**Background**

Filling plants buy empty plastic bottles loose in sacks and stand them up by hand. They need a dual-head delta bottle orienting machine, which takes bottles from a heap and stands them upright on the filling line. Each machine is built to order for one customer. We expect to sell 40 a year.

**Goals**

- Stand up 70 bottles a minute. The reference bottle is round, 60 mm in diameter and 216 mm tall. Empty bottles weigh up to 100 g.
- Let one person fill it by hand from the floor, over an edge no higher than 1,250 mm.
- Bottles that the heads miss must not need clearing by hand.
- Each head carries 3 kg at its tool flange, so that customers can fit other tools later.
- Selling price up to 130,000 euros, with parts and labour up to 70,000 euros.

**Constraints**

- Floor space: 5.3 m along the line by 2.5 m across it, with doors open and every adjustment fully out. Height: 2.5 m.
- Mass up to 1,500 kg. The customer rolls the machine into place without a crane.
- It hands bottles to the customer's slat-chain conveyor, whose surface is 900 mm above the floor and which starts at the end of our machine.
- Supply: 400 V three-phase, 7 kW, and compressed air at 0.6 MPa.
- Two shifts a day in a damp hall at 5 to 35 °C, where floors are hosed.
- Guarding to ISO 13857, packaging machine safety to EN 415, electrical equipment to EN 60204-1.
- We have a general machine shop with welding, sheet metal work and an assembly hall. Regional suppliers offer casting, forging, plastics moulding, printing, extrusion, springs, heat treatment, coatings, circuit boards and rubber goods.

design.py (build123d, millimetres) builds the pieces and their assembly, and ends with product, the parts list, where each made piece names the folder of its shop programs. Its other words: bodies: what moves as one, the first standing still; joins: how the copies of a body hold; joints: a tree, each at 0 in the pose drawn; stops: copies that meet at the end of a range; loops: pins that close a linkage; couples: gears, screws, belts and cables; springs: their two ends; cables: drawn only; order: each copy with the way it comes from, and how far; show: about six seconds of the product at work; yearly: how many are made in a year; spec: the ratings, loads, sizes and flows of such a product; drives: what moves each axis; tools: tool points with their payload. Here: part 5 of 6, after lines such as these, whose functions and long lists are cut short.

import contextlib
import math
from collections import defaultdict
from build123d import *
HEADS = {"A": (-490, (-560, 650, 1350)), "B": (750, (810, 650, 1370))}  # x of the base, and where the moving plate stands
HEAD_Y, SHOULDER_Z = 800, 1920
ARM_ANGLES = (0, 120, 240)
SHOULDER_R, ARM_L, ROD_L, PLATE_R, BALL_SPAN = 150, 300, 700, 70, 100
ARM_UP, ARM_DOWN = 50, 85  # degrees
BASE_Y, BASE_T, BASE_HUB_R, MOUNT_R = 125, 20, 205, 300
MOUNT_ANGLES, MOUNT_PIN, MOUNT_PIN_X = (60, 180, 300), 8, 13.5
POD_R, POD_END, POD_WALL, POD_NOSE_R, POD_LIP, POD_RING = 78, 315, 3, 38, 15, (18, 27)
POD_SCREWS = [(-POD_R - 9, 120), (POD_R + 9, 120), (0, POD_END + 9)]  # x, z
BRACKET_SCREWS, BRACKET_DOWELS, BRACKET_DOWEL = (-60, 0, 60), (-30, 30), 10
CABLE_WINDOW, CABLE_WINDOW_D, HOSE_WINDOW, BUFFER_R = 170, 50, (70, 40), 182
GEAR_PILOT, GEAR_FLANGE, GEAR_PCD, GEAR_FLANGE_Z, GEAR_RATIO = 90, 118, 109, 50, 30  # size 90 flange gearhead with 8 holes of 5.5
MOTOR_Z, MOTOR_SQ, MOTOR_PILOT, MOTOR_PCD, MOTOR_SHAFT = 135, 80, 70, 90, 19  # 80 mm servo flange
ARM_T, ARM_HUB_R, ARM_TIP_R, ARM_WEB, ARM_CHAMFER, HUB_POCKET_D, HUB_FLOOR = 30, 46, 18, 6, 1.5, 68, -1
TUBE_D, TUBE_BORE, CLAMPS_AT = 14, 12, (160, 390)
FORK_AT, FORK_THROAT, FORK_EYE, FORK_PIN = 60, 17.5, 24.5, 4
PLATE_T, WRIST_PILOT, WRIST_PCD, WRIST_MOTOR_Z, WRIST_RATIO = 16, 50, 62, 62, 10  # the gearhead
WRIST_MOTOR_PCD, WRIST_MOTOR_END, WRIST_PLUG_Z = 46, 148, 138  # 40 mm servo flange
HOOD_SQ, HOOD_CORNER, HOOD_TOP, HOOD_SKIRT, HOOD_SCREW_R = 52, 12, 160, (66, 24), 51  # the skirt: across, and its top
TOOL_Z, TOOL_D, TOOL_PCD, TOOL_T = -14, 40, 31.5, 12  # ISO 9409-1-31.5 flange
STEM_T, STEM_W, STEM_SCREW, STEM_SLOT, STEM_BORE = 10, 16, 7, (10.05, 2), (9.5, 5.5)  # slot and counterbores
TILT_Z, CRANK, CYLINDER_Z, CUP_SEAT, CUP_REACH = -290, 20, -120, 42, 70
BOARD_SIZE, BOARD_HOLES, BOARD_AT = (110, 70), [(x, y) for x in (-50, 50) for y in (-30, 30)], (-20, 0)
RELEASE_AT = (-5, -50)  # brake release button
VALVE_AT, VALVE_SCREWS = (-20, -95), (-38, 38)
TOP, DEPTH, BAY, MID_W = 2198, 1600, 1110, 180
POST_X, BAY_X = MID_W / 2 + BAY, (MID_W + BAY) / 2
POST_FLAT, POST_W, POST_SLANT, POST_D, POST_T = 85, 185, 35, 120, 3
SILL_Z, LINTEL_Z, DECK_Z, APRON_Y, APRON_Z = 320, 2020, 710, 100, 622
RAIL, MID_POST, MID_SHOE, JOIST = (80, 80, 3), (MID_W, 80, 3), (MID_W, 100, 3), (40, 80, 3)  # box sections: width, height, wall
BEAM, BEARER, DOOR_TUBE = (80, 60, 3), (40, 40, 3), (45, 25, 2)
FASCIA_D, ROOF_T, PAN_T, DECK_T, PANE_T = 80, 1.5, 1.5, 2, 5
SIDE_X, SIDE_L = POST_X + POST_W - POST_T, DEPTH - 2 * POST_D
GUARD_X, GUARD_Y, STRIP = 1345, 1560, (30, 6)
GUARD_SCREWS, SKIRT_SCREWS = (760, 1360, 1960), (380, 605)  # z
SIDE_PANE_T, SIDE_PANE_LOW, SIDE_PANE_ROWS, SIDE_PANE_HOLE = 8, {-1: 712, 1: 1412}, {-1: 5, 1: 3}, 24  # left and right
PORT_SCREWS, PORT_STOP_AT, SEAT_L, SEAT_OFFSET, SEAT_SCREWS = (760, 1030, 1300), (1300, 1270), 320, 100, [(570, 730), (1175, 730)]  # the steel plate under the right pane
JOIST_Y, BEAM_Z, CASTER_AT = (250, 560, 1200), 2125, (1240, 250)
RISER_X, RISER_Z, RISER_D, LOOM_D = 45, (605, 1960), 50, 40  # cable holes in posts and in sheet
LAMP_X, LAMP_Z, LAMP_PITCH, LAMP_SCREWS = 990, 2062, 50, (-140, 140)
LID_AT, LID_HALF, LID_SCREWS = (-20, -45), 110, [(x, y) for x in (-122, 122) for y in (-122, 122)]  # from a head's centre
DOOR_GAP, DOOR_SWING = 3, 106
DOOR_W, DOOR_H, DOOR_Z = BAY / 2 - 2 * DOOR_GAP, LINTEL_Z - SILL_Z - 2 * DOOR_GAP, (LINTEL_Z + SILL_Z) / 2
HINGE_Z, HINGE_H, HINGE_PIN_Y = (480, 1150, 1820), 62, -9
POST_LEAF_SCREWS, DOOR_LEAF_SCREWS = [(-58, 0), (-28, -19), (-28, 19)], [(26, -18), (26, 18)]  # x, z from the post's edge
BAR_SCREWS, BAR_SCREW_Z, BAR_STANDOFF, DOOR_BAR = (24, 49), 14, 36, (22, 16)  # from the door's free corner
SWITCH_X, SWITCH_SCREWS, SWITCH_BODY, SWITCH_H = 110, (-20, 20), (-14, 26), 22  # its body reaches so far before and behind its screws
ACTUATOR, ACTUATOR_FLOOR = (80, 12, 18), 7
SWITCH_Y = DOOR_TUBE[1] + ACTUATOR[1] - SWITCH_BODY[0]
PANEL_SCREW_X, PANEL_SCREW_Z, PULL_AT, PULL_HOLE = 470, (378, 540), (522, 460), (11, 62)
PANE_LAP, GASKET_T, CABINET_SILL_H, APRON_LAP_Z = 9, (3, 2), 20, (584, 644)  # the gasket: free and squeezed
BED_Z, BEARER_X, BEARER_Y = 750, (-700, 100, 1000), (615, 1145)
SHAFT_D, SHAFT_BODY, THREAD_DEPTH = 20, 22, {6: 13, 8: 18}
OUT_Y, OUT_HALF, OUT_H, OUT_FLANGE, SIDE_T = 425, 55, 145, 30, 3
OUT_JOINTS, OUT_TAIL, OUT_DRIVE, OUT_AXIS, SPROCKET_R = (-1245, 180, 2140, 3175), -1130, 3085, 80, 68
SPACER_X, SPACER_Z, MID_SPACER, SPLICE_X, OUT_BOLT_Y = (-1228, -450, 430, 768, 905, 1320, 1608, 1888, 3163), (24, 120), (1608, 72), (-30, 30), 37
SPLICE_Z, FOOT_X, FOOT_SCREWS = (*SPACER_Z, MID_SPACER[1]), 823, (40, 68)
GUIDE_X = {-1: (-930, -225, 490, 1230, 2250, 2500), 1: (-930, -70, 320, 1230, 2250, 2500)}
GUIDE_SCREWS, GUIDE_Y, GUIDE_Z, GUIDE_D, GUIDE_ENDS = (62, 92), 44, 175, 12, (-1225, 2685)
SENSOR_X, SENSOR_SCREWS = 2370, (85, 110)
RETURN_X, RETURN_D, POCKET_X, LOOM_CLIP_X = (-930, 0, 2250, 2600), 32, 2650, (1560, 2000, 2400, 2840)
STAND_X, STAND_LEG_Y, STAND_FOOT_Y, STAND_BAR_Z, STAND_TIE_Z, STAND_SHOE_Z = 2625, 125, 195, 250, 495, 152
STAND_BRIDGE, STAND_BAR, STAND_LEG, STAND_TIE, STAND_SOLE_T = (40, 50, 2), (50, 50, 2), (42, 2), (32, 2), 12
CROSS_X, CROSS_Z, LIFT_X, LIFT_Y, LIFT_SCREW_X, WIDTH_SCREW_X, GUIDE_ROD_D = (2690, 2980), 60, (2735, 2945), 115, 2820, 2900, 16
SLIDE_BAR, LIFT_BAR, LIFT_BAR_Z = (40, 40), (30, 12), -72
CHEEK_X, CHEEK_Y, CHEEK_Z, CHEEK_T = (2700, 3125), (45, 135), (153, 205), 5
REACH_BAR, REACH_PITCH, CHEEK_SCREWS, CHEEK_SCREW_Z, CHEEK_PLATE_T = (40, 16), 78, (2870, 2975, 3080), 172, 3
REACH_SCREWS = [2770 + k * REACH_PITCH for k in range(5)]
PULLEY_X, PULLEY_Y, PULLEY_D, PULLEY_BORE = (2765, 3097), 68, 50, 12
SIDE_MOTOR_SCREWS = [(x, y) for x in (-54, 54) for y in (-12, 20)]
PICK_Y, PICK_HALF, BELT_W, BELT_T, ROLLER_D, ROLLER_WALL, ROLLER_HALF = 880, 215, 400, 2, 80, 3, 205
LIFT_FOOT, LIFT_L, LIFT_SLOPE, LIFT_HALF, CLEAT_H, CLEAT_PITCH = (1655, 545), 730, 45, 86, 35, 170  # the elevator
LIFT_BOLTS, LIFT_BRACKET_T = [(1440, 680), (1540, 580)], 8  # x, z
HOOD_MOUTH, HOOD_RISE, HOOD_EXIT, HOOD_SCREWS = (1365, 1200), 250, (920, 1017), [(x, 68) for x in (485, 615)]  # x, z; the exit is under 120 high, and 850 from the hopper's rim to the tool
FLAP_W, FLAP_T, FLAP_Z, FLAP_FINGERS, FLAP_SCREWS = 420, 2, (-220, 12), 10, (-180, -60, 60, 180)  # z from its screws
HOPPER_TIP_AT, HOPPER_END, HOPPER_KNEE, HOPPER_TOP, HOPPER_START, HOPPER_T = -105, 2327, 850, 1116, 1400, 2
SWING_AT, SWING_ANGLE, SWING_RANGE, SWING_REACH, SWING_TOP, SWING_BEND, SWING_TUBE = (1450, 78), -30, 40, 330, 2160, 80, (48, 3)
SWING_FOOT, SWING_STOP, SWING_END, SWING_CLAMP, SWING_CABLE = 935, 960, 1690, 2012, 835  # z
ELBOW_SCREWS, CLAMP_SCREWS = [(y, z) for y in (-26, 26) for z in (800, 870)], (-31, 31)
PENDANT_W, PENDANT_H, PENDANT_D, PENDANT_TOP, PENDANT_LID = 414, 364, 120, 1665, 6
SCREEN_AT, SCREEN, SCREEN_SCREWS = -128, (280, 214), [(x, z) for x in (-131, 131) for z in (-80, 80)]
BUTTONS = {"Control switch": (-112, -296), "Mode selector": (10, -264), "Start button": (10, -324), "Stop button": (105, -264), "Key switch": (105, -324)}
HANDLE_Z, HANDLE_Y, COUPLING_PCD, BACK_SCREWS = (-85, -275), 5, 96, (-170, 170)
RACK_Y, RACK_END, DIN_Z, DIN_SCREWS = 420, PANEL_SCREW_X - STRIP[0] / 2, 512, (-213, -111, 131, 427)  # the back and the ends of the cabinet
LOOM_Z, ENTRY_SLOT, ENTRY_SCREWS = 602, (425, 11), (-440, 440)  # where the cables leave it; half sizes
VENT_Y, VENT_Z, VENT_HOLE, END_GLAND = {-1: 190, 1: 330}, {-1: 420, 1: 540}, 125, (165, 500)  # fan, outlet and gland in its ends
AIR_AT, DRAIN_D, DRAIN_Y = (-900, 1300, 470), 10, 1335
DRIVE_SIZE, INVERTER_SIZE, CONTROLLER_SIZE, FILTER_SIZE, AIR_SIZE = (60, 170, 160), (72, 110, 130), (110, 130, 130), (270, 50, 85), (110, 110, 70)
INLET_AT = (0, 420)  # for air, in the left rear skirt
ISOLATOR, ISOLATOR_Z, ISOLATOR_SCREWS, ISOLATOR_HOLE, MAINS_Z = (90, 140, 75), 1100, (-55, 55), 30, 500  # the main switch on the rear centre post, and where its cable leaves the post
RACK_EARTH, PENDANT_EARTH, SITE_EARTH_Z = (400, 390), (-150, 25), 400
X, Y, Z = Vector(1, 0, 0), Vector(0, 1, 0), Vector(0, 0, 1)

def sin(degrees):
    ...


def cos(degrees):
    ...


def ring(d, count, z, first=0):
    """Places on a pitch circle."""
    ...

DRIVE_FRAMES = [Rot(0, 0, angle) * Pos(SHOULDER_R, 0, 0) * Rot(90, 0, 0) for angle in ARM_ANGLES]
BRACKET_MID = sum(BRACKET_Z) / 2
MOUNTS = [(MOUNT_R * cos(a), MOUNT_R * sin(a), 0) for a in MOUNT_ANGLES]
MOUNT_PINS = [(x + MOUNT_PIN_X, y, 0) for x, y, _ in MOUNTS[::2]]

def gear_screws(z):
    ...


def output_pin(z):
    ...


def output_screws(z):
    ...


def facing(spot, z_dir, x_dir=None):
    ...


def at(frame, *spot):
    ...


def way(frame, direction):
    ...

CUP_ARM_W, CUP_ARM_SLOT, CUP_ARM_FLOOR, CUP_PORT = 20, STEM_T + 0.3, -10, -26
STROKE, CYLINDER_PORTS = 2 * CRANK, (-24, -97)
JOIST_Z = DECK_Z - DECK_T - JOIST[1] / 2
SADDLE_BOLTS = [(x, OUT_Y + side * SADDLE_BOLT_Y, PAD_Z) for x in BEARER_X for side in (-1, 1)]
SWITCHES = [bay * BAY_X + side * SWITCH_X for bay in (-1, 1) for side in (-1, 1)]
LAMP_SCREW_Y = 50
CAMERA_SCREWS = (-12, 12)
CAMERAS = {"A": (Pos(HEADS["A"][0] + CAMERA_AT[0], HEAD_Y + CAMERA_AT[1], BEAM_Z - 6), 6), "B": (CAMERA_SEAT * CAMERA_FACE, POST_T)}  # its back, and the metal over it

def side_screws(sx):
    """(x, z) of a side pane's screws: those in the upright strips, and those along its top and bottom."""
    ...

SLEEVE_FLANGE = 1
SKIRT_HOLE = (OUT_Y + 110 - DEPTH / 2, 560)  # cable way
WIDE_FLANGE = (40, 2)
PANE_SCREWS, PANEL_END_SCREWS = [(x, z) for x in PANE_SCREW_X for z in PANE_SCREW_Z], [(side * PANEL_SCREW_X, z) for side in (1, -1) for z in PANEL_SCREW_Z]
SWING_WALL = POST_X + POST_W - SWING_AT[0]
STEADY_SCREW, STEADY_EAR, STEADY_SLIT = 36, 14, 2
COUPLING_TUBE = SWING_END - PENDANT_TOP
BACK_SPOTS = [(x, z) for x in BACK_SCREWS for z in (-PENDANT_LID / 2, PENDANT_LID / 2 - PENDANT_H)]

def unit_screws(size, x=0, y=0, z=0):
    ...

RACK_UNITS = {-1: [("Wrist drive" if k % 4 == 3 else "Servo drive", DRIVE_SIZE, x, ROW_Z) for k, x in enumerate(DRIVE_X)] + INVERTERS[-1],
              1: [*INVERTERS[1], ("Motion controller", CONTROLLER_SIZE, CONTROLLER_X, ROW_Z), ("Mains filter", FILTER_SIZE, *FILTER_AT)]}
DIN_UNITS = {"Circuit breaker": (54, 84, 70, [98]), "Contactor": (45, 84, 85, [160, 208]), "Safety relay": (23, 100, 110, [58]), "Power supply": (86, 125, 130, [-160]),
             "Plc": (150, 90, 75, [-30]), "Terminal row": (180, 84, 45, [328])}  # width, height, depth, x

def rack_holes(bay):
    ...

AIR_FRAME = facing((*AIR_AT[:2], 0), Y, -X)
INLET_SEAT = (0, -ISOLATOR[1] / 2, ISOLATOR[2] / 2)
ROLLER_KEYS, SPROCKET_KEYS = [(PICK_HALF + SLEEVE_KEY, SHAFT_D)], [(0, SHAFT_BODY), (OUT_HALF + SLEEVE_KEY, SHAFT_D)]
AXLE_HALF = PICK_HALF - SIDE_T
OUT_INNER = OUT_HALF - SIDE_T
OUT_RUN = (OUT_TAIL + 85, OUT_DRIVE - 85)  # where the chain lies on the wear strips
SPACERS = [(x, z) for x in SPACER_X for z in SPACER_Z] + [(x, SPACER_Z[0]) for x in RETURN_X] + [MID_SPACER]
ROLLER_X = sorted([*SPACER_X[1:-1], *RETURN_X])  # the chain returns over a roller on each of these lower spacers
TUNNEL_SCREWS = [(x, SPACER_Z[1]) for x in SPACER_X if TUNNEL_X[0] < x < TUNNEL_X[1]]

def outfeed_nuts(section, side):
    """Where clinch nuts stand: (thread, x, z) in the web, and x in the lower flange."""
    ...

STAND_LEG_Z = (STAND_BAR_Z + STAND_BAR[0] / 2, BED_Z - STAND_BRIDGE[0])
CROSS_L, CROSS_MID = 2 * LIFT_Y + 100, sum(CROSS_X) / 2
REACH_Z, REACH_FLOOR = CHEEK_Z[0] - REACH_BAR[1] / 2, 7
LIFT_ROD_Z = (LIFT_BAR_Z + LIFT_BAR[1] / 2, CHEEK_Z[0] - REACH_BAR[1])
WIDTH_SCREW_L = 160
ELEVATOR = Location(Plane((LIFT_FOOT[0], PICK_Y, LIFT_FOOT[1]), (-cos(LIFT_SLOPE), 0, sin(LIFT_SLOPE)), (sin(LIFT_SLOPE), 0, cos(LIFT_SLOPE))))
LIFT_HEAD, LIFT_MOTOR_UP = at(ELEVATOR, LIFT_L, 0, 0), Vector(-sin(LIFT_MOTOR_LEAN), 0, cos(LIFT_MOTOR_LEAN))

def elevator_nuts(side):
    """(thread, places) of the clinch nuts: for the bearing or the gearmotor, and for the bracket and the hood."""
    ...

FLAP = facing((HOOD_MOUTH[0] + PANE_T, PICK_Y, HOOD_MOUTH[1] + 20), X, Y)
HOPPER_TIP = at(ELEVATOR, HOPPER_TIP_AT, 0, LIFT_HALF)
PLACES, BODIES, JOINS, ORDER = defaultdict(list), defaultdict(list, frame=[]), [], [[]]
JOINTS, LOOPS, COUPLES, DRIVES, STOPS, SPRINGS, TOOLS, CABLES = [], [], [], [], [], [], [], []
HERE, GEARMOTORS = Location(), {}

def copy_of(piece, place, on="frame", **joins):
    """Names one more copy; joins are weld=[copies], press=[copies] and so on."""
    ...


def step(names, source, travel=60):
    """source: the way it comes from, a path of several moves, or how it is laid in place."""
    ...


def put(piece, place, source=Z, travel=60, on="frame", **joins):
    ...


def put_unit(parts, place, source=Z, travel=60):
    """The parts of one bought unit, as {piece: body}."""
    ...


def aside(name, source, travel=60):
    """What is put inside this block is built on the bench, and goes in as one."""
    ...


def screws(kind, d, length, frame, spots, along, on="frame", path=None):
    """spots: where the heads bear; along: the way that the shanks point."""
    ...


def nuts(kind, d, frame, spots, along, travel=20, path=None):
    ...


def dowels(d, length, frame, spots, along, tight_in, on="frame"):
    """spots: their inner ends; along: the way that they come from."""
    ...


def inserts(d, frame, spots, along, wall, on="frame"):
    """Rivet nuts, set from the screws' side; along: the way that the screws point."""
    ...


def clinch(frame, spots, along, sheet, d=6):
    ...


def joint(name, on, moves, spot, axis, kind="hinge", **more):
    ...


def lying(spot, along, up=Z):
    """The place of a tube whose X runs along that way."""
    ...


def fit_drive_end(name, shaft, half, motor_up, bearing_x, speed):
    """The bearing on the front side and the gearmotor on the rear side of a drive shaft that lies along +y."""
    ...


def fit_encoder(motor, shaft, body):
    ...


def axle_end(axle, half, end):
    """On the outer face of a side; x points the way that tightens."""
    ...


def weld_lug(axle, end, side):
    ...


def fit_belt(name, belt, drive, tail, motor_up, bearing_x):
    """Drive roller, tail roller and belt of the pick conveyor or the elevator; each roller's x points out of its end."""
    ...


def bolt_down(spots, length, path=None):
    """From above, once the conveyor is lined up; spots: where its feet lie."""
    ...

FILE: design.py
def fit_elevator():
    up, out, tip = way(ELEVATOR, X), way(ELEVATOR, Z), Pos(HOPPER_TIP)
    with aside("elevator", X, 600):
        bed = put("Elevator bed", ELEVATOR)
        sides, tail = {}, facing(ELEVATOR.position, Y, -up)
        for side, word, y in ((-1, "Front", AXLE_HALF), (1, "Rear", -PICK_HALF)):
            with aside(f"{word} elevator side", Y * side):
                sides[side] = put(f"{word} elevator side", ELEVATOR * Pos(0, y, 0), weld=[bed])
                for d, spots in elevator_nuts(side):
                    clinch(ELEVATOR * Pos(0, -side * PICK_HALF, 0), spots, Y * side, sides[side], d)
                weld_lug(tail, side, sides[side])
        put("Elevator boot", ELEVATOR, -up - out, weld=sides.values())
        edge, walls = ELEVATOR * Pos(HOPPER_TIP_AT, 0, LIFT_HALF), []
        for side, word in ((-1, "Front"), (1, "Rear")):
            gusset = put(f"{word} gusset", edge * Pos(0, -side * PICK_HALF, -HOPPER_T * (side < 0)) * Rot(180 * (side > 0), 0, 0), Y * side, weld=[sides[side]])
            walls.append(put(f"{word} hopper wall", tip, Y * side, weld=[gusset]))
        put("Hopper floor", tip, X, weld=walls)
        fit_belt("elevator", ("Elevator belt", facing(ELEVATOR.position, Y, up)), facing(LIFT_HEAD, Y, up), tail, LIFT_MOTOR_UP, out)
        with aside("hood", out, 300):
            cover = put("Hood roof", ELEVATOR)
            for side in (1, -1):
                put("Hood cheek", ELEVATOR * Pos(0, side * (PICK_HALF + PANE_T / 2), 0), -Y * side, glue=[cover])
            put("Hood flap", FLAP, X)
            put("Flap bar", FLAP * Pos(0, 0, FLAP_T), X)
            screws("Button screw", 4, 16, FLAP, [(x, 0, FLAP_T + SIDE_T) for x in FLAP_SCREWS], -Z)
            nuts("Lock nut", 4, FLAP, [(x, 0, -PANE_T) for x in FLAP_SCREWS], -Z)
        for side in (1, -1):
            screw_pane(ELEVATOR * facing((0, side * PICK_HALF, 0), Y * side, -X * side), [(-side * x, z) for x, z in HOOD_SCREWS])
    for side in (1, -1):
        screws("Cap screw", 6, 16, HERE, [(x, PICK_Y + side * (PICK_HALF + LIFT_BRACKET_T), z) for x, z in LIFT_BOLTS], -Y * side)


def fit_transfer(frame, side):
    """One side belt on its slide bar."""
    # Its width and height are set by hand for each bottle, and are kept by their self-locking screws.
    word, name, mid = ("Front" if side < 0 else "Rear"), f"{'front' if side < 0 else 'rear'} side belt", sum(CHEEK_Z) / 2
    y, idler = side * LIFT_Y, f"{name} idler"
    pulleys = [frame * Pos(x, side * PULLEY_Y, mid) for x in PULLEY_X]
    with aside(name, Y * side, 130):
        bar = put("Slide bar", frame * Pos(CROSS_MID, y, CROSS_Z))
        for end in (1, -1):
            step([copy_of("Slide bush", frame * facing((x, y + end * SLIDE_BAR[0] / 2, CROSS_Z), Y * end), press=[bar]) for x in CROSS_X], Y * end, 20)
            step([copy_of("Slide bush", frame * facing((x, y, CROSS_Z + end * SLIDE_BAR[1] / 2), Z * end), press=[bar]) for x in LIFT_X], Z * end, 20)
        step([copy_of("Lift rod", frame * Pos(x, y, sum(LIFT_ROD_Z) / 2)) for x in LIFT_X], Z, 180)
        put("Lift bar", frame * Pos(sum(LIFT_X) / 2, y, LIFT_BAR_Z), -Z)
        screws("Cap screw", 8, 25, frame, [(x, y, LIFT_BAR_Z - LIFT_BAR[1] / 2) for x in LIFT_X], Z)
        # The lock nut is the knob's upper collar, set 0.1 clear of the bar, so that the screw draws the carriage down as well: 160 N of friction when it is set fully out.
        nuts("Lock nut", 12, frame, [(LIFT_SCREW_X, y, LIFT_BAR_Z + LIFT_BAR[1] / 2 + 0.1)], Z, path=[Y * side * 60])
        put("Height knob", frame * Pos(LIFT_SCREW_X, y, LIFT_BAR_Z - LIFT_BAR[1] / 2), -Z, 180)
        put("Reach bar", frame * Pos(0, y, REACH_Z))
        screws("Cap screw", 8, 20, frame, [(x, y, LIFT_ROD_Z[1] + REACH_FLOOR) for x in LIFT_X], -Z)
        cheek, face = put(f"{word} cheek", frame * Pos(CHEEK_X[0], 0, 0)), side * (CHEEK_Y[1] + CHEEK_PLATE_T)
        put("Cheek plate", frame * Pos(0, face - side * CHEEK_PLATE_T / 2, 0), Y * side)
        screws("Button screw", 5, 12, frame, [(x, face, REACH_Z) for x in REACH_SCREWS], -Y * side)
        screws("Button screw", 5, 8, frame, [(x, face, CHEEK_SCREW_Z) for x in CHEEK_SCREWS], -Y * side)
        turn = Rot(0, 0, 180 * (side < 0))
        driver = put("Drive pulley", pulleys[0] * turn, -Y * side, on=name)
        motor = pulleys[0] * Pos(0, 0, CHEEK_Z[1] - mid)
        unit = step([copy_of(f"{word} side motor", motor), copy_of("Side motor shaft", motor * turn, name)], Z)
        screws("Cap screw", 5, 16, motor, [(x, side * dy, 10) for x, dy in SIDE_MOTOR_SCREWS], -Z)
        screws("Set screw", 6, 16, pulleys[0] * turn, [(0, -21, 0)], Y, name)
        follower = put("Idler pulley", pulleys[1], -Y * side, on=idler)
        dowels(PULLEY_BORE, 55, pulleys[1], [(0, 0, CHEEK_Z[0] - mid)], Z, cheek)
        belt = put("Side belt", pulleys[0], "threaded")  # and then welded endless
    for body, pulley in zip((name, idler), pulleys):
        joint(body, "frame", body, pulley.position, Z * side)
    COUPLES.append({"follows": idler, "drive": name, "between": [follower, driver], "belt": belt})
    DRIVES.append({"joint": name, "by": unit, "rated": 3.8, "peak": 7, "speed": 690, "brake": False})


SECTIONS = ("tail", "middle", "drive")

def fit_outfeed():
    frame = Pos(0, OUT_Y, BED_Z)
    drive, tail = (facing((x, OUT_Y, BED_Z + OUT_AXIS), Y, X) for x in (OUT_DRIVE, OUT_TAIL))
    ends, spacers = ([spot for spot in SPACERS if (spot[0] == SPACER_X[-1]) == last] for last in (True, False))
    with aside("outfeed", [Z * 40, X * 2700]):
        sides = {}
        for side, word in ((-1, "Front"), (1, "Rear")):
            with aside(f"{word} outfeed side", Y * side, 140):
                for k, part in enumerate(SECTIONS):
                    if k:
                        put("Splice plate", frame * Pos(OUT_JOINTS[k], side * (OUT_INNER - 3), 0), -Y * side)
                    sides[side] = put(f"{word} {part} side", frame * Pos(OUT_JOINTS[k], 0, 0), Y * side)
                    in_web, in_flange = outfeed_nuts(k, side)
                    for d in sorted({d for d, _, _ in in_web}):
                        clinch(frame, [(x, side * OUT_HALF, z) for size, x, z in in_web if size == d], -Y * side, sides[side], d)
                    clinch(frame, [(x, side * OUT_BOLT_Y, 0) for x in in_flange], Z, sides[side])
                screws("Button screw", 6, 10, frame, [(x + dx, side * OUT_HALF, z) for x in OUT_JOINTS[1:3] for dx in SPLICE_X for z in SPLICE_Z], -Y * side)
                edge = frame * Pos(sum(OUT_RUN) / 2, side * (OUT_HALF - OUT_FLANGE), OUT_H) * Rot(0, 0, 180 * (side < 0))
                put("Wear strip", edge, -Y * side, 30, clamp=[f"{word} {part} side-1" for part in SECTIONS])
            if side < 0:
                inserts(4, frame, [(SENSOR_X, -OUT_HALF, z) for z in SENSOR_SCREWS], Y, sides[side])
                step([copy_of("Outfeed spacer", frame * facing((x, 0, z), Y)) for x, z in spacers], Y)
                step([copy_of("Return roller", frame * facing((x, 0, SPACER_Z[0]), Y)) for x in ROLLER_X], Y, 120)
                put("Tail axle", tail, Y)
                follower = put("Chain idler", tail, Y, 120, "outfeed tail")
                with aside("sprocket", Y):
                    shaft = put("Sprocket shaft", drive, on="outfeed drive")
                    step([copy_of("Key", drive * Pos(d / 2, 0, z), "outfeed drive", press=[shaft]) for z, d in SPROCKET_KEYS], X)
                    driver = put("Chain sprocket", drive, -Y, 120, "outfeed drive")
                    screws("Set screw", 6, 8, drive, [(-SHAFT_BODY / 2 - 8, 0, 32)], X, "outfeed drive")
            screws("Button screw", 6, 12, frame, [(x, side * OUT_HALF, z) for x, z in spacers if (x, z) not in TUNNEL_SCREWS], -Y * side)
        for face in (axle_end(tail, OUT_HALF, end) for end in (1, -1)):
            put("Takeup plate", face, way(face, Z))
            screws("Button screw", 8, 25, face, [(0, 0, 6)], -Z)
        rods = step([copy_of("Cross rod", frame * facing((x, 0, CROSS_Z), Y)) for x in CROSS_X], -Y, 240)
        fit_encoder(fit_drive_end("outfeed", drive, OUT_HALF, Z, X, 280), shaft, "outfeed drive")
        spindles = {side: frame * facing((WIDTH_SCREW_X, side * (OUT_HALF + WIDTH_SCREW_L - 20), CROSS_Z), Y * side) for side in (-1, 1)}
        for side, spindle in spindles.items():
            step([copy_of("Rod collar", frame * facing((x, side * OUT_HALF, CROSS_Z), Y * side), clamp=[rod]) for x, rod in zip(CROSS_X, rods)], Y * side, 120)
            put("Width screw", spindle, Y * side)
            # The two lock nuts are the lead screw's collars, set 0.1 clear of the side.
            nuts("Lock nut", 12, frame, [(WIDTH_SCREW_X, side * (OUT_INNER - 0.1), CROSS_Z)], -Y * side, path=[-Y * side * 46, -Z * 120])
            nuts("Lock nut", 12, frame, [(WIDTH_SCREW_X, side * (OUT_HALF + 0.1), CROSS_Z)], Y * side, 150)
        chain = put("Slat chain", facing(tail.position, -Y, X), "threaded")
        with aside("dead plate", X, 80):
            plate = put("Dead plate", frame)
            step([copy_of("Outfeed spacer", frame * facing((x, 0, z), Y), weld=[plate]) for x, z in ends], -X)
        for side in (-1, 1):
            screws("Button screw", 6, 12, frame, [(x, side * OUT_HALF, z) for x, z in ends], -Y * side)
            fit_transfer(frame, side)
            nuts("Thin nut", 12, spindles[side], [(0, 0, -31)], Z, 40)
            put("Handwheel", spindles[side] * Pos(0, 0, -25), Y * side)
            brackets = [frame * Pos(x, side * OUT_HALF, 0) * Rot(0, 0, 180 * (side < 0)) for x in GUIDE_X[side]]
            pins = [put_unit({"Guide bracket": "frame", "Guide pin": "frame"}, bracket, Y * side, 80)[1] for bracket in brackets]
            screws("Cap screw", 6, 16, frame, [(x, side * (OUT_HALF + 10), z) for x in GUIDE_X[side] for z in GUIDE_SCREWS], -Y * side)
            put("Guide rail", frame * facing((sum(GUIDE_ENDS) / 2, side * GUIDE_Y, GUIDE_Z), X), -X, 3800, clamp=pins)
        put("Outfeed tunnel", frame, Z, 150)
        for side in (-1, 1):
            screw_pane(frame * facing((0, side * OUT_HALF, 0), Y * side, -X * side), [(-side * x, z) for x, z in TUNNEL_SCREWS], 16)
        put("Queue sensor", frame * Pos(SENSOR_X, -OUT_HALF, 0) * Rot(0, 0, 180), -Y)
        screws("Button screw", 4, 10, frame, [(SENSOR_X, -OUT_HALF - 2, z) for z in SENSOR_SCREWS], Y)
        with aside("stand", -Z):
            bar = put("Stand bar", lying((STAND_X, OUT_Y, STAND_BAR_Z), Y, -X))
            legs = []
            for side in (-1, 1):
                foot = Pos(STAND_X, OUT_Y + side * STAND_FOOT_Y, 0)
                shoe = put("Stand shoe", foot * lying((0, 0, (STAND_BAR_Z + STAND_SHOE_Z) / 2), Z, X * side), -Z, weld=[bar])
                put("Stand sole", foot * Pos(0, 0, STAND_SHOE_Z), -Z, weld=[shoe])
                legs.append(put("Stand leg", facing((STAND_X, OUT_Y + side * STAND_LEG_Y, sum(STAND_LEG_Z) / 2), Z, -Y * side), Y * side, weld=[bar]))
                if side < 0:
                    tie = put("Stand tie", facing((STAND_X, OUT_Y, STAND_TIE_Z), Y), Y, weld=legs)
            JOINS.append([tie, legs[1], "weld"])
            put("Stand bridge", lying((STAND_X, OUT_Y, BED_Z - STAND_BRIDGE[0] / 2), Y, X), weld=legs)
            for side in (-1, 1):
                with aside(f"stand foot {side}", -Z):
                    foot = Pos(STAND_X, OUT_Y + side * STAND_FOOT_Y, 0)
                    put("Stand foot", foot)
                    nuts("Thin nut", 12, foot, [(0, 0, STAND_SHOE_Z - STAND_SOLE_T - 6)], Z, 60)
        screws("Cap screw", 6, 10, HERE, [(STAND_X, OUT_Y + side * OUT_BOLT_Y, BED_Z - STAND_BRIDGE[2]) for side in (-1, 1)], Z, path=[-Z * 80])
        step([copy_of("Outfeed saddle", Pos(x, OUT_Y, 0)) for x in BEARER_X], -Z)
        screws("Cap screw", 6, 10, frame, [(x, side * OUT_BOLT_Y, -SIDE_T) for x in BEARER_X for side in (-1, 1)], Z)
    bolt_down(SADDLE_BOLTS, 12, [Z * 480, X * 30, -Y * 650])
    put("Side foot", frame * Pos(FOOT_X, -OUT_HALF, 0) * Rot(0, 0, 180), -Y)
    screws("Button screw", 6, 16, frame, [(FOOT_X, -OUT_HALF - 10, z) for z in FOOT_SCREWS], Y)
    step([copy_of("Loom clip", frame * Pos(x, OUT_HALF, 0), glue=[f"Rear {SECTIONS[1 + (x > OUT_JOINTS[2])]} side-1"]) for x in LOOM_CLIP_X], Y, 15)
    joint("outfeed tail", "frame", "outfeed tail", tail.position, Y)
    COUPLES.append({"follows": "outfeed tail", "drive": "outfeed", "between": [follower, driver], "belt": chain})


def fit_racks():
    for bay, units in RACK_UNITS.items():
        frame, plate = facing((bay * BAY_X, RACK_Y, 0), -Y, X), "Control rack-1" if bay > 0 else "Drive rack-1"
        inserts(4, frame, rack_holes(bay), -Z, plate)
        under_apron = [-Y * 30, -Z * 100, -Y * 450]
        put("Cable entry", frame * Pos(0, LOOM_Z, 0), under_apron)
        screws("Cap screw", 4, 16, frame, [(x, LOOM_Z, 10) for x in ENTRY_SCREWS], -Z, path=under_apron)
        end = facing((bay * (BAY_X + RACK_END + DECK_T), VENT_Y[bay], VENT_Z[bay]), X * bay, Y * bay)
        put("Outlet filter" if bay > 0 else "Filter fan", end, [X * bay * 60, Z * (460 - VENT_Z[bay]), Y * 1400], snap=[plate])
        step([copy_of(piece, frame * Pos(x, y, 0)) for piece, _, x, y in units], -Y, 450)
        screws("Cap screw", 4, 10, frame, [spot for _, size, x, y in units for spot in unit_screws(size, x, y, 2)], -Z)
    inserts(5, frame, [(*RACK_EARTH, 0)], -Z, plate)
    put("Earth lug", frame * Pos(*RACK_EARTH, 0), -Y)
    screws("Cap screw", 5, 10, frame, [(*RACK_EARTH, 1)], -Z)
    with aside("rail units", -Y, 450):
        rail = put("Din rail", frame * Pos(0, DIN_Z, 0))
        for x, piece in sorted((x, piece) for piece, (*_, places) in DIN_UNITS.items() for x in places):
            put(piece, frame * Pos(x, DIN_Z, 0), X, 800, clamp=[rail])
    screws("Cap screw", 4, 10, frame, [(x, DIN_Z, 1) for x in DIN_SCREWS], -Z)
    gland = facing((BAY_X + RACK_END + DECK_T, *END_GLAND), X)
    put("Loom gland", gland, X, 20)
    put("Loom ring", gland * Pos(0, 0, -DECK_T), -X, 20)
    box = facing((0, DEPTH, ISOLATOR_Z), Y, -X)
    inserts(5, box, [(x, 0, 0) for x in ISOLATOR_SCREWS], -Z, "Riser post-1")
    put("Main switch", box, Y)
    screws("Cap screw", 5, 16, box, [(x, 0, 4) for x in ISOLATOR_SCREWS], -Z)
    put("Mains inlet", box * facing(INLET_SEAT, -Y), -Z)
    inserts(4, AIR_FRAME, unit_screws(AIR_SIZE, 0, AIR_AT[2]), -Z, "Air bracket-1")
    put("Air unit", AIR_FRAME * Pos(0, AIR_AT[2], 0), Y, 350)
    screws("Cap screw", 4, 10, AIR_FRAME, unit_screws(AIR_SIZE, 0, AIR_AT[2], 2), -Z)


def fit_lamps(longs, beams):
    for bay, beam in zip((-1, 1), beams[1::2]):
        put("Light bar", facing((bay * BAY_X, JOIST_Y[0], JOIST_Z - JOIST[1] / 2), -Z, X), -Z, 20, glue=longs[:1])
        put("Light bar", facing((HEADS["AB"[bay > 0]][0] - MOUNT_R - BEAM[0] / 2, DEPTH / 2, BEAM_Z + BEAM[1] / 2), -X, Y), [-X * 20, -Z * 200], glue=[beam])
    for frame, t in CAMERAS.values():
        put("Camera", frame, way(frame, -Z), 200)
        screws("Cap screw", 4, 12 if t > POST_T else 10, frame, [(x, 0, t) for x in CAMERA_SCREWS], -Z, path=[way(frame, Z) * 22, X * 60, -Z * 300])
    put("Status lamp", Pos(LAMP_X, 0, LINTEL_Z + POST_T), [Y * 100, -Z * 150])
    screws("Button screw", 4, 10, Pos(LAMP_X, LAMP_SCREW_Y, LINTEL_Z), [(x, 0, 0) for x in LAMP_SCREWS], Z)


SIDE_WALLS = {sx: facing((sx * (GUARD_X + STRIP[1]), DEPTH / 2, 0), X * sx, Y * sx) for sx in (-1, 1)}
PORT_STOP = SIDE_WALLS[1] * Pos(PORT_STOP_AT[0] - DEPTH / 2, PORT_STOP_AT[1], DECK_T)


def screw_pane(frame, spots, length=12):
    """spots: on the pane's far face; the frame's z points at the screws' heads."""
    step([copy_of("Pane sleeve", frame * Pos(*spot, 0)) for spot in spots], way(frame, Z), 20)
    screws("Button screw", 6, length, frame, [(*spot, PANE_T + SLEEVE_FLANGE) for spot in spots], -Z)


def screw_wall(frame, width, t, heights):
    spots = [(side * (width - STRIP[0]) / 2, z) for side in (1, -1) for z in heights]
    if t == PANE_T:
        screw_pane(frame, spots)
    else:
        screws("Button screw", 6, 8, frame, [(*spot, t) for spot in spots], -Z)


def fit_switch(frame):
    switch = put("Door switch", frame, -Z, 30)
    screws("Cap screw", 4, 30, frame, [(x, 0, -SWITCH_H) for x in SWITCH_SCREWS], Z)
    return switch


def fit_actuator(frame, length, door):
    actuator = put("Door actuator", frame, way(frame, Y), on=door)
    screws("Cap screw", 4, length, frame, [(x, ACTUATOR_FLOOR, 0) for x in SWITCH_SCREWS], -Y, door)
    return actuator


def fit_side_skirts():
    frame = SIDE_WALLS[1]
    with aside("side skirt", [X * 15, Z * 450, X * 300]):
        put("Side skirt", frame)
        put("Loom gland", frame * Pos(*SKIRT_HOLE, DECK_T), X, 20)
        put("Loom ring", frame * Pos(*SKIRT_HOLE, 0), -X, 20)
    screw_wall(frame, SIDE_L, DECK_T, SKIRT_SCREWS)
    put("Left skirt", SIDE_WALLS[-1], -X)
    screw_wall(SIDE_WALLS[-1], SIDE_L, DECK_T, SKIRT_SCREWS)


def fit_guards():
    frame = SIDE_WALLS[1]
    put("Port plate", frame, [X * 4, Z * 420, X * 300])
    screw_wall(frame, SIDE_L, DECK_T, PORT_SCREWS)
    screws("Button screw", 6, 12, frame, [(y - DEPTH / 2, z, DECK_T) for y, z in SEAT_SCREWS], -Z)
    put("Stop button", PORT_STOP, X)  # for whoever fills the hopper
    put("Button nut", PORT_STOP * Pos(0, 0, -DECK_T), -X)
    for sx, frame in SIDE_WALLS.items():
        spots = [spot for row in side_screws(sx) for spot in row]
        put("Right guard" if sx > 0 else "Left guard", frame, X * sx)
        step([copy_of("Wide sleeve", frame * Pos(*spot, 0)) for spot in spots], X * sx, 20)
        screws("Button screw", 6, 16, frame, [(*spot, SIDE_PANE_T + WIDE_FLANGE[1]) for spot in spots], -Z)
        frame = facing((sx * BAY_X, GUARD_Y + STRIP[1], 0), Y, -X)
        if sx > 0:
            put("Vent skirt", frame, Y)
        else:
            with aside("rear skirt", Y):
                put("Rear skirt", frame)
                put("Air inlet", frame * Pos(*INLET_AT, PAN_T), Y)
                put("Gland nut", frame * Pos(*INLET_AT, 0), -Y, 20)
        screw_wall(frame, BAY, PAN_T, SKIRT_SCREWS)
        put("Rear guard", frame, Y)
        screw_wall(frame, BAY, PANE_T, GUARD_SCREWS)
        frame = facing((sx * BAY_X, APRON_Y + DECK_T - GASKET_T[1], 0), -Y, X)
        with aside(f"lower panel {sx}", -Y, 150):
            panel = put("Lower panel", frame)
            put("Blue pane", frame, Y, glue=[panel])  # bedded in elastic sealant round each window
            put("Panel gasket", frame, Y, glue=[panel])
            step([copy_of("Panel pull", frame * Pos(side * PULL_AT[0], PULL_AT[1], DECK_T), snap=[panel]) for side in (1, -1)], -Y, 30)
        screws("Button screw", 6, 10, frame, [(x, z, DECK_T) for x, z in PANEL_END_SCREWS], -Z)
        screws("Button screw", 4, 10, frame, [(x, z, DECK_T) for x, z in PANE_SCREWS], -Z)


def fit_door(number, post_x, hand):
    """hand: 1 if it hangs on its left."""
    door, (w, depth, _) = f"door {number}", DOOR_TUBE
    middle = Pos(post_x + hand * (DOOR_GAP + DOOR_W / 2), depth / 2, DOOR_Z)
    switch = fit_switch(Pos(SWITCHES[number - 1], SWITCH_Y, LINTEL_Z))
    rails, hinges = ("Right door rail", "Left door rail")[::hand], [Pos(post_x, 0, z) * Rot(0, 180 * (hand < 0), 0) for z in HINGE_Z]
    with aside(door, -Y, 80):
        stile = put("Left stile" if hand > 0 else "Right stile", middle * lying((hand * (w - DOOR_W) / 2, 0, 0), -Z * hand, -Y), on=door)
        low = put(rails[0], middle * lying((0, 0, (w - DOOR_H) / 2), X, -Y), -Z, on=door, weld=[stile])
        high = put(rails[1], middle * lying((0, 0, (DOOR_H - w) / 2), -X, -Y), Z, on=door, weld=[stile])
        free = put("Meeting stile", middle * lying((hand * (DOOR_W - w) / 2, 0, 0), Z * hand, -Y), X * hand, on=door, weld=[low, high])
        put("Door pane", middle * facing((0, depth / 2, 0), Y, X), Y, on=door, glue=[stile, low, high, free])  # on 2 mm structural glazing tape, drawn without its thickness
        seat = Pos(SWITCHES[number - 1], depth, LINTEL_Z - DOOR_GAP - ACTUATOR[2] / 2)
        inserts(4, seat, [(x, 0, 0) for x in SWITCH_SCREWS], -Y, high, door)
        actuator = fit_actuator(seat, 16, door)
        front, ends = middle * Pos(hand * DOOR_W / 2, -depth / 2, 0), [end * (DOOR_H / 2 - BAR_SCREW_Z) for end in (1, -1)]
        spots = [(at(front, -hand * x, 0, z), rail) for x in BAR_SCREWS for z, rail in zip(ends, (high, low))] + [(at(hinge, x, 0, z), stile) for hinge in hinges for x, z in DOOR_LEAF_SCREWS]
        step([copy_of("Rivet insert", facing(spot, -Y), door, crimp=[tube]) for spot, tube in spots], -Y, 20)
        step([copy_of("Bar bracket", front * lying((-hand * sum(BAR_SCREWS) / 2, -BAR_STANDOFF / 2, z), X, -Y), door) for z in ends], -Y)
        screws("Cap screw", 5, 45, front, [(-hand * BAR_SCREWS[0], -BAR_STANDOFF, z) for z in ends], Y, door)
        put("Door bar", front * lying((-hand * BAR_SCREWS[1], -BAR_STANDOFF - DOOR_BAR[1] / 2, 0), Z, -Y), -Y, on=door)
        screws("Cap screw", 5, 60, front, [(-hand * BAR_SCREWS[1], -BAR_STANDOFF - DOOR_BAR[1], z) for z in ends], Y, door)
        leaves = [put_unit({"Post leaf": "frame", "Door leaf": door}, hinge, -Y) for hinge in hinges]
        screws("Button screw", 5, 12, HERE, [at(hinge, x, -4, z) for hinge in hinges for x, z in DOOR_LEAF_SCREWS], Y, door)
    screws("Button screw", 5, 12, HERE, [at(hinge, x, -4, z) for hinge in hinges for x, z in POST_LEAF_SCREWS], Y)
    joint(door, "frame", door, (post_x, HINGE_PIN_Y, DOOR_Z), -Z * hand, range=[0, DOOR_SWING], holds_by="hand")  # shut, the magnet in its switch holds the actuator
    STOPS.extend([{"joint": door, "at": 0, "between": [actuator, switch]}, {"joint": door, "at": DOOR_SWING, "between": [stile, leaves[0][0]]}])


SWING = Pos(*SWING_AT, 0) * Rot(0, 0, SWING_ANGLE)
PENDANT = Pos(at(SWING, SWING_REACH, 0, PENDANT_TOP))


def fit_pendant():
    wall, face, coupling = Pos(*SWING_AT, 0), PENDANT * facing((0, -PENDANT_D / 2, 0), -Y, X), SWING * Pos(SWING_REACH, 0, PENDANT_TOP)
    bearing = put("Arm bearing", wall, X)
    put("Cable sleeve", wall * Pos(0, 0, SWING_FOOT), Z, 80, glue=[bearing])
    screws("Cap screw", 6, 20, wall, [(SWING_WALL + 10, y, z) for y, z in ELBOW_SCREWS], -X)
    with aside("pendant", [Z * 55, X * 120]):
        shell = put("Pendant shell", PENDANT, on="pendant")
        put("Pendant top", PENDANT, on="pendant", weld=[shell])
        put("Pendant bottom", PENDANT * Pos(0, 0, PENDANT_LID - PENDANT_H), -Z, on="pendant", weld=[shell])
        earth = PENDANT * Pos(*PENDANT_EARTH, PENDANT_LID - PENDANT_H) * Rot(0, 0, -90)
        put("Earth lug", earth, Z, 20, "pendant")
        screws("Cap screw", 5, 6, earth, [(0, 0, 1)], -Z, "pendant")
        put("Arm coupling", coupling, on="pendant")
        screws("Cap screw", 6, 16, coupling, ring(COUPLING_PCD, 4, -PENDANT_LID, 45), Z, "pendant")
        for side in (1, -1):
            put("Pendant handle", PENDANT * facing((side * PENDANT_W / 2, HANDLE_Y, sum(HANDLE_Z) / 2), Z, X * side), X * side, on="pendant")
            screws("Cap screw", 6, 12, PENDANT, [(side * (PENDANT_W / 2 - DECK_T), HANDLE_Y, z) for z in HANDLE_Z], X * side, "pendant")
        put("Screen bezel", face * Pos(0, SCREEN_AT, 0), -Y, on="pendant")
        put_unit({"Touchscreen": "pendant", "Screen face": "pendant"}, face * Pos(0, SCREEN_AT, DECK_T), -Y)
        screws("Cap screw", 4, 10, face, [(x, SCREEN_AT + z, -DECK_T) for x, z in SCREEN_SCREWS], Z, "pendant")
        step([copy_of(piece, face * Pos(x, z, 0), "pendant") for piece, (x, z) in BUTTONS.items()], -Y)
        step([copy_of("Button nut", face * Pos(x, z, -DECK_T), "pendant") for x, z in BUTTONS.values()], Y)
        put("Pendant back", PENDANT * Pos(0, PENDANT_D / 2, 0), Y, on="pendant")
        screws("Button screw", 3, 8, PENDANT, [(x, PENDANT_D / 2 + PAN_T, z) for x, z in BACK_SPOTS], -Y, "pendant")
        tube = put("Swing arm", SWING, on="pendant")
        for side in (1, -1):
            screws("Cap screw", 6, 16, coupling, [(0, side * 34, COUPLING_TUBE + 20)], -Y * side, "pendant")
        inserts(6, SWING, [(SWING_TUBE[0] / 2 - 0.5, 0, SWING_STOP)], -X, tube, "pendant")
        steady = put("Arm steady", wall * Pos(0, 0, SWING_CLAMP), -Z, 1120)
    screws("Cap screw", 6, 20, wall, [(SWING_WALL + 10, y, SWING_CLAMP) for y in CLAMP_SCREWS], -X)
    screws("Cap screw", 6, 30, wall, [(STEADY_SCREW, -STEADY_EAR, SWING_CLAMP)], Y)
    stop, = screws("Cap screw", 6, 10, SWING, [(SWING_TUBE[0] / 2, 0, SWING_STOP)], -X, "pendant")
    joint("pendant swing", "frame", "pendant", (*SWING_AT, SWING_FOOT), Z, range=[-SWING_RANGE, SWING_RANGE], holds_by=[steady, tube])
    STOPS.extend({"joint": "pendant swing", "at": end * SWING_RANGE, "between": [stop, bearing]} for end in (1, -1))


def arm_angles(head, plate):
    """How far each upper arm stands above level when the moving plate is at that place."""
    angles = []
    for angle in ARM_ANGLES:
        r, t, z = at(Rot(0, 0, -angle), *(Vector(plate) - Vector(HEADS[head][0], HEAD_Y, SHOULDER_Z)))
        r += PLATE_R - SHOULDER_R
        reach = math.hypot(r, z)
        angles.append(math.degrees(math.atan2(z, r) + math.acos((ARM_L**2 + reach**2 + t**2 - ROD_L**2) / (2 * ARM_L * reach))))
    return angles


def fit_drive(name, frame, lift):
    """Bracket, gearhead, motor, arm and cover of one shoulder."""
    arm, rotor, swung, out = f"arm {name}", f"rotor {name}", frame * Rot(0, 0, lift), way(frame, Z)
    with aside(f"drive {name}", -Z, 150):
        bracket = put("Drive bracket", frame)
        dowels(BRACKET_DOWEL, 24, frame, [(x, BASE_Y - 12, BRACKET_MID) for x in BRACKET_DOWELS], Y, bracket)
        gears = step([copy_of("Gearhead case", frame), copy_of("Gearhead bearing", frame), copy_of("Gearhead carrier", swung, arm), copy_of("Gearhead sun", frame, rotor)], out)
        screws("Cap screw", 5, 20, frame, gear_screws(GEAR_FLANGE_Z), -Z)
        motor = put_unit({"Servo stator": "frame", "Servo rotor": rotor, "Servo brake": "frame", "Servo encoder": "frame"}, frame, out)
        screws("Cap screw", 6, 20, frame, ring(MOTOR_PCD, 4, MOTOR_Z + 10, 45), -Z)
        with aside(f"upper arm {name}", -out):
            beam = put("Upper arm", swung, on=arm)
            # The dowel is pressed into the bare arm, lands across it, down on to an anvil that stands in the hub's pocket.
            put("Diamond dowel", swung * Pos(*output_pin(HUB_FLOOR)[0]), out, on=arm, press=[beam])
            put("Elbow bar", swung * Pos(ARM_L, 0, 0), out, on=arm, press=[beam])
            screws("Set screw", 5, 8, swung, [(ARM_L + ARM_TIP_R, 0, 0)], -X, arm)
            for side in (1, -1):
                put("Ball stud", swung * facing((ARM_L, 0, side * BALL_SPAN / 2), Z * side), out * side, on=arm)
        screws("Cap screw", 6, 25, swung, output_screws(HUB_FLOOR), Z, arm)
    screws("Cap screw", 8, 35, frame, [(x, BASE_Y + BASE_T, BRACKET_MID) for x in BRACKET_SCREWS], -Y)
    put("Drive cover", frame, -Z, 220)
    screws("Cap screw", 5, 12, frame, [(x, BASE_Y - POD_WALL, z) for x, z in POD_SCREWS], Y)
    # The range is one arm's; the controller also keeps the plate within WORK_R and WORK_Z, and the tool off the belts, the tunnel and the hood.
    joint(f"shoulder {name}", "frame", arm, frame.position, -out, range=[round(lift - ARM_UP, 1), round(lift + ARM_DOWN, 1)])
    joint(f"motor {name}", "frame", rotor, at(frame, 0, 0, MOTOR_Z), -out)
    COUPLES.append({"follows": f"motor {name}", "drive": f"shoulder {name}", "ratio": GEAR_RATIO, "between": [gears[3], gears[2]], "unit": True})
    DRIVES.append({"joint": f"shoulder {name}", "by": motor[:2], "rated": 65, "peak": 190, "speed": 600, "brake": True})

def fit_wrist(head, frame):
    plate, tool, rotor, cup, barrel, piston = (f"{body} {head}" for body in ("plate", "tool", "wrist rotor", "cup", "cylinder", "piston"))
    put("Moving plate", frame, on=plate)
    for angle in ARM_ANGLES:
        for side in (1, -1):
            put("Ball stud", frame * Rot(0, 0, angle) * facing((PLATE_R, side * BALL_SPAN / 2, 0), Y * side), way(Rot(0, 0, angle), Y * side), 25, plate)
    gears = put_unit({"Wrist gear case": plate, "Wrist carrier": tool, "Wrist sun": rotor}, frame)
    screws("Cap screw", 4, 25, frame, ring(WRIST_PCD, 4, -PLATE_T / 2, 45), Z, plate)
    motor = put_unit({"Wrist stator": plate, "Wrist rotor": rotor, "Wrist encoder": plate}, frame)
    screws("Cap screw", 4, 12, frame, ring(WRIST_MOTOR_PCD, 2, WRIST_MOTOR_Z + 5, 45), -Z, plate)
    put("Wrist hood", frame, Z, 180, plate)
    screws("Cap screw", 4, 12, frame, ring(2 * HOOD_SCREW_R, 3, PLATE_T / 2 + 3), -Z, plate)
    pivot, clevis = frame * Pos(0, 0, TILT_Z), frame * Pos(0, CRANK, CYLINDER_Z)
    with aside(f"gripper {head}", -Z):
        stem = put("Stem", frame, on=tool)
        put("Tilt bush", pivot * facing((-STEM_T / 2, 0, 0), X), X, 20, tool, press=[stem])
        flange = put("Tool flange", frame * Pos(0, 0, TOOL_Z), on=tool)
        screws("Cap screw", 5, 16, frame, [(0, y, TOOL_Z - STEM_BORE[1]) for y in (-STEM_SCREW, STEM_SCREW)], -Z, tool)
        crank = put("Cup arm", pivot, -Z, on=cup)
        dowels(6, 20, pivot, [(-CUP_ARM_W / 2, 0, 0)], X, crank, cup)
        cylinder = put_unit({"Tilt cylinder": barrel, "Tilt piston": piston}, clevis, Y)
        dowels(5, 16, clevis, [(-8, 0, 0)], X, stem, tool)
        dowels(5, 20, pivot, [(-CUP_ARM_W / 2, CRANK, CRANK)], X, crank, cup)
        put("Suction cup", pivot * Pos(0, 0, -CUP_SEAT), -Z, on=cup)
        put("Hose elbow", pivot * facing((CUP_ARM_W / 2, 0, CUP_PORT), X, Z), X, on=cup)
    screws("Cap screw", 5, 20, frame, ring(TOOL_PCD, 4, TOOL_Z - TOOL_T, 45), Z, tool)
    joint(f"turn {head}", plate, tool, frame.position, Z, range=[-180, 180])
    joint(f"turn motor {head}", plate, rotor, at(frame, 0, 0, WRIST_MOTOR_Z), Z)
    joint(f"tilt {head}", tool, cup, pivot.position, -X, range=[0, 90])
    joint(f"clevis {head}", tool, barrel, clevis.position, X)
    joint(f"tilt stroke {head}", barrel, piston, at(clevis, 0, 0, -60), -Z, "slide", range=[0, STROKE])
    LOOPS.append({"between": [piston, cup], "at": at(pivot, 0, CRANK, CRANK), "axis": X})
    STOPS.extend({"joint": f"tilt stroke {head}", "at": end, "between": cylinder} for end in (0, STROKE))
    COUPLES.append({"follows": f"turn motor {head}", "drive": f"turn {head}", "ratio": WRIST_RATIO, "between": [gears[2], gears[1]], "unit": True})
    DRIVES.append({"joint": f"turn {head}", "by": motor[:2], "rated": 3, "peak": 9, "speed": 1000, "brake": False})
    DRIVES.append({"joint": f"tilt stroke {head}", "by": cylinder, "rated": 50, "peak": 68, "speed": 200, "brake": False})  # 12 bore at 0.6 MPa
    TOOLS.append({"on": flange, "at": at(frame, 0, 0, TOOL_Z), "payload_kg": 3})


def fit_rods(head, arms, plate):
    """Six rods, sprung on to the elbows and the moving plate; the first one takes the plate."""
    for k, (swung, angle) in enumerate(zip(arms, ARM_ANGLES), 1):
        across, elbow = way(swung, Z), at(swung, ARM_L, 0, 0)
        foot = at(plate * Rot(0, 0, angle), PLATE_R, 0, 0)
        up = (elbow - foot).normalized()
        normal, sockets = up.cross(across).normalized(), {}
        for side, letter in ((1, "a"), (-1, "b")):
            rod, out = f"rod {head}{k}{letter}", across * side
            top, bottom, inward = elbow + out * BALL_SPAN / 2, foot + out * BALL_SPAN / 2, up.cross(normal) * side
            with aside(rod, -inward):
                tube = put("Rod tube", facing(bottom, up, inward), on=rod)
                if (k, side) == (1, -1):
                    step([copy_of("Cable clamp", facing(top - up * along, up, normal), rod, clamp=[tube]) for along in CLAMPS_AT], up, 360)
                for end, ball in ((1, top), (-1, bottom)):
                    sockets[side, end] = put("Rod socket", facing(ball, up * end, inward), up * end, on=rod, glue=[tube])
                    put("Socket liner", facing(ball, inward), inward, on=rod, press=[sockets[side, end]])
            joint(f"elbow {head}{k}{letter}", f"arm {head}{k}", rod, top, up, "ball")
            if (k, side) == (1, 1):
                with aside(f"wrist {head}", inward, 20):
                    fit_wrist(head, plate)
                joint(f"plate ball {head}", rod, f"plate {head}", bottom, up, "ball")
            else:
                LOOPS.append({"between": [rod, f"plate {head}"], "at": bottom, "type": "ball"})
        for end, middle, word in ((1, elbow - up * FORK_AT, "upper"), (-1, foot + up * FORK_AT, "lower")):
            unit, pins = f"{word} spring {head}{k}", {side: middle + across * side * BALL_SPAN / 2 for side in (1, -1)}
            forks = []
            for side, letter in ((1, "a"), (-1, "b")):
                forks.append(put("Spring fork", facing(pins[side], -across * side, normal.cross(across)), -across * side, 20, unit))
                dowels(FORK_PIN, 22, HERE, [pins[side] - normal * 11], normal, sockets[side, end], f"rod {head}{k}{letter}")
            eyes = [pins[side] - across * side * FORK_EYE for side in (1, -1)]
            spring = put("Rod spring", facing(eyes[1], across), normal, 30, unit)
            SPRINGS.append({"copy": spring, "from": [unit, eyes[0]], "to": [unit, eyes[1]]})
            joint(unit, f"rod {head}{k}a", unit, pins[1], normal)
            LOOPS.append({"between": [unit, f"rod {head}{k}b"], "at": pins[-1] + normal * 10 * end, "axis": normal})


def fit_head(head):
    """A lift table raises it until two pins find their pillars. Its screws and ball studs are set with medium thread locker, and its pins with retaining compound."""
    centre, plate = Pos(HEADS[head][0], HEAD_Y, SHOULDER_Z), Pos(*HEADS[head][1])
    frames, lifts, top = [centre * frame for frame in DRIVE_FRAMES], arm_angles(head, HEADS[head][1]), centre * Pos(0, 0, BASE_Y + BASE_T)
    with aside(f"head {head}", [-Z * 110, -X * 220, -Y * 1500]):
        base = put("Base plate", centre * Pos(0, 0, BASE_Y))
        dowels(MOUNT_PIN, 30, centre * Pos(0, 0, BASE_Y), MOUNT_PINS, Z, base)
        step([copy_of("Arm buffer", frame * facing((BUFFER_R - SHOULDER_R, BASE_Y, 0), -Y)) for frame in frames], -Z)
        for k, (frame, lift) in enumerate(zip(frames, lifts), 1):
            fit_drive(f"{head}{k}", frame, lift)
        put("Release button", centre * Pos(*RELEASE_AT, BASE_Y), -Z)
        board = top * Pos(*BOARD_AT, 8)
        step([copy_of("Board spacer", board * Pos(x, y, -8)) for x, y in BOARD_HOLES], Z)
        put("Brake board", board)
        screws("Cap screw", 3, 6, board, [(x, y, 1.6) for x, y in BOARD_HOLES], -Z)
        put("Valve block", top * Pos(*VALVE_AT))
        screws("Cap screw", 4, 20, top * Pos(*VALVE_AT), [(x, 0, 10) for x in VALVE_SCREWS], -Z)
        fit_rods(head, [frame * Rot(0, 0, lift) for frame, lift in zip(frames, lifts)], plate)
    screws("Cap screw", 12, 140, Pos(HEADS[head][0], HEAD_Y, BEAM_Z + BEAM[1]), MOUNTS, -Z)
    roof_copy, lid = "Left roof-1" if head == "A" else "Right roof-1", Pos(HEADS[head][0] + LID_AT[0], HEAD_Y + LID_AT[1], TOP + ROOF_T)
    step([copy_of("Blanking plug", Pos(HEADS[head][0] + x, HEAD_Y + y, TOP + ROOF_T), snap=[roof_copy]) for x, y, _ in MOUNTS], Z)
    inserts(5, lid, [(x, y, 0) for x, y in LID_SCREWS], -Z, roof_copy)
    put("Roof lid", lid)
    screws("Button screw", 5, 12, lid, [(x, y, ROOF_T) for x, y in LID_SCREWS], -Z)


LOOM_Y, AIR_Y, TRAY_Y, ROOF_Y, ROOF_Z, LANE = 205, 1440, 800, 1430, 2093, 11
AIR, EARTH = "light grey plastic", "#7fae2a rubber"


def run(corners, radius, on="frame"):
    """Points and directions along straight runs with round bends."""
    p = [Vector(corner) for corner in corners]
    ways = [(b - a).normalized() for a, b in zip(p, p[1:])]
    through = [[on, p[0], ways[0]]]
    for corner, a, b in zip(p[1:], ways, ways[1:]):
        half = a.get_angle(b) / 2
        leg, bulge = radius * sin(half) / cos(half), radius / cos(half) - radius
        through += [[on, corner - a * leg, a], [on, corner + (b - a).normalized() * bulge, (a + b).normalized()], [on, corner + b * leg, b]]
    return through + [[on, p[-1], ways[-1]]]


def cable(d, corners, then=(), on="frame", finish="black rubber"):
    """then: (body, point, direction) where it goes on over joints."""
    CABLES.append({"d": d, "finish": finish, "through": run(corners, 3.3 * d, on) + [[body, Vector(spot), Vector(toward).normalized()] for body, spot, toward in then]})


def socket(piece, k=0, low=False, signal=False):
    bay, (w, h, d), x, y = [(bay, *unit[1:]) for bay, units in RACK_UNITS.items() for unit in units if unit[0] == piece][k]
    return Vector(bay * BAY_X + x + (w if signal else -w) / 5, RACK_Y - d - 12, y - low * h / 3 - signal * h / 6)


def terminal(piece, dx=0, k=0, low=True):
    _, h, d, places = DIN_UNITS[piece]
    return Vector(BAY_X + places[k] + dx, RACK_Y - d + 18, DIN_Z + (10 - h / 2 if low else h / 2 - 10))


def air_port(dx=0, low=False):
    w, h, d = AIR_SIZE
    return at(AIR_FRAME, dx - w / 5, AIR_AT[2] - low * h / 3, d + 12)


def over_rack(start, y):
    """Out of a unit's front, up, and through the cable entry or over the air unit."""
    lead = LOOM_Y if start.Y < RACK_Y else AIR_Y
    return [start, (start.X, lead, start.Z), (start.X, lead, LOOM_Z), (start.X, y, LOOM_Z)]


def jumper(d, a, b, y=LOOM_Y + 25):
    cable(d, [a, (a.X, y, a.Z), (b.X, y, b.Z), b])


def to_roof(start, side, lane):
    """From a rack unit under the deck and up the rear centre post, in one of nine lanes."""
    i, j = divmod(lane, 3)
    x, dy, dz = side * RISER_X + (i - 1) * LANE, (j - 1) * LANE, ((i + j) % 3 - 1) * LANE
    y, low, high, post = TRAY_Y + LANE * (lane + 5 * side), RISER_Z[0] + dz, RISER_Z[1] + dz, DEPTH - 34 + dy
    return [*over_rack(start, y), (x, y, low), (x, post, low), (x, post, high), (x, ROOF_Y + dy, high), (x, ROOF_Y + dy, ROOF_Z)]


def down_the_arm(head, lane):
    """Tied along the first upper arm and its rear rod, with a bow under the shoulder and one over the elbow."""
    centre, arm, rod = Pos(HEADS[head][0], HEAD_Y, SHOULDER_Z), f"arm {head}1", f"rod {head}1b"
    swung, across = centre * DRIVE_FRAMES[0] * Rot(0, 0, arm_angles(head, HEADS[head][1])[0]), lane % 2 * 7
    top, foot = at(swung, ARM_L, 0, -BALL_SPAN / 2), Vector(HEADS[head][1]) + Vector(PLATE_R, BALL_SPAN / 2, 0)
    down, rise = (foot - top).normalized(), lane // 2 * 7
    beside = Y.cross(down).normalized() * -(12 + rise) + Y * (across - 3.5)
    return [(arm, at(swung, 10, rise - 35, -22 - across), way(swung, X)), (arm, at(swung, 110, rise - 10, -22 - across), way(swung, X + Y * 0.3)), (arm, at(swung, 260, 30 + rise, -20 - across), way(swung, X + Y * 0.2)),
            (arm, at(swung, ARM_L + 52 + rise, -8, -20 - across), way(swung, -Y)), (rod, top + down * 150 + beside, down), (rod, top + down * (480 if lane == 0 else 580) + beside, down)]
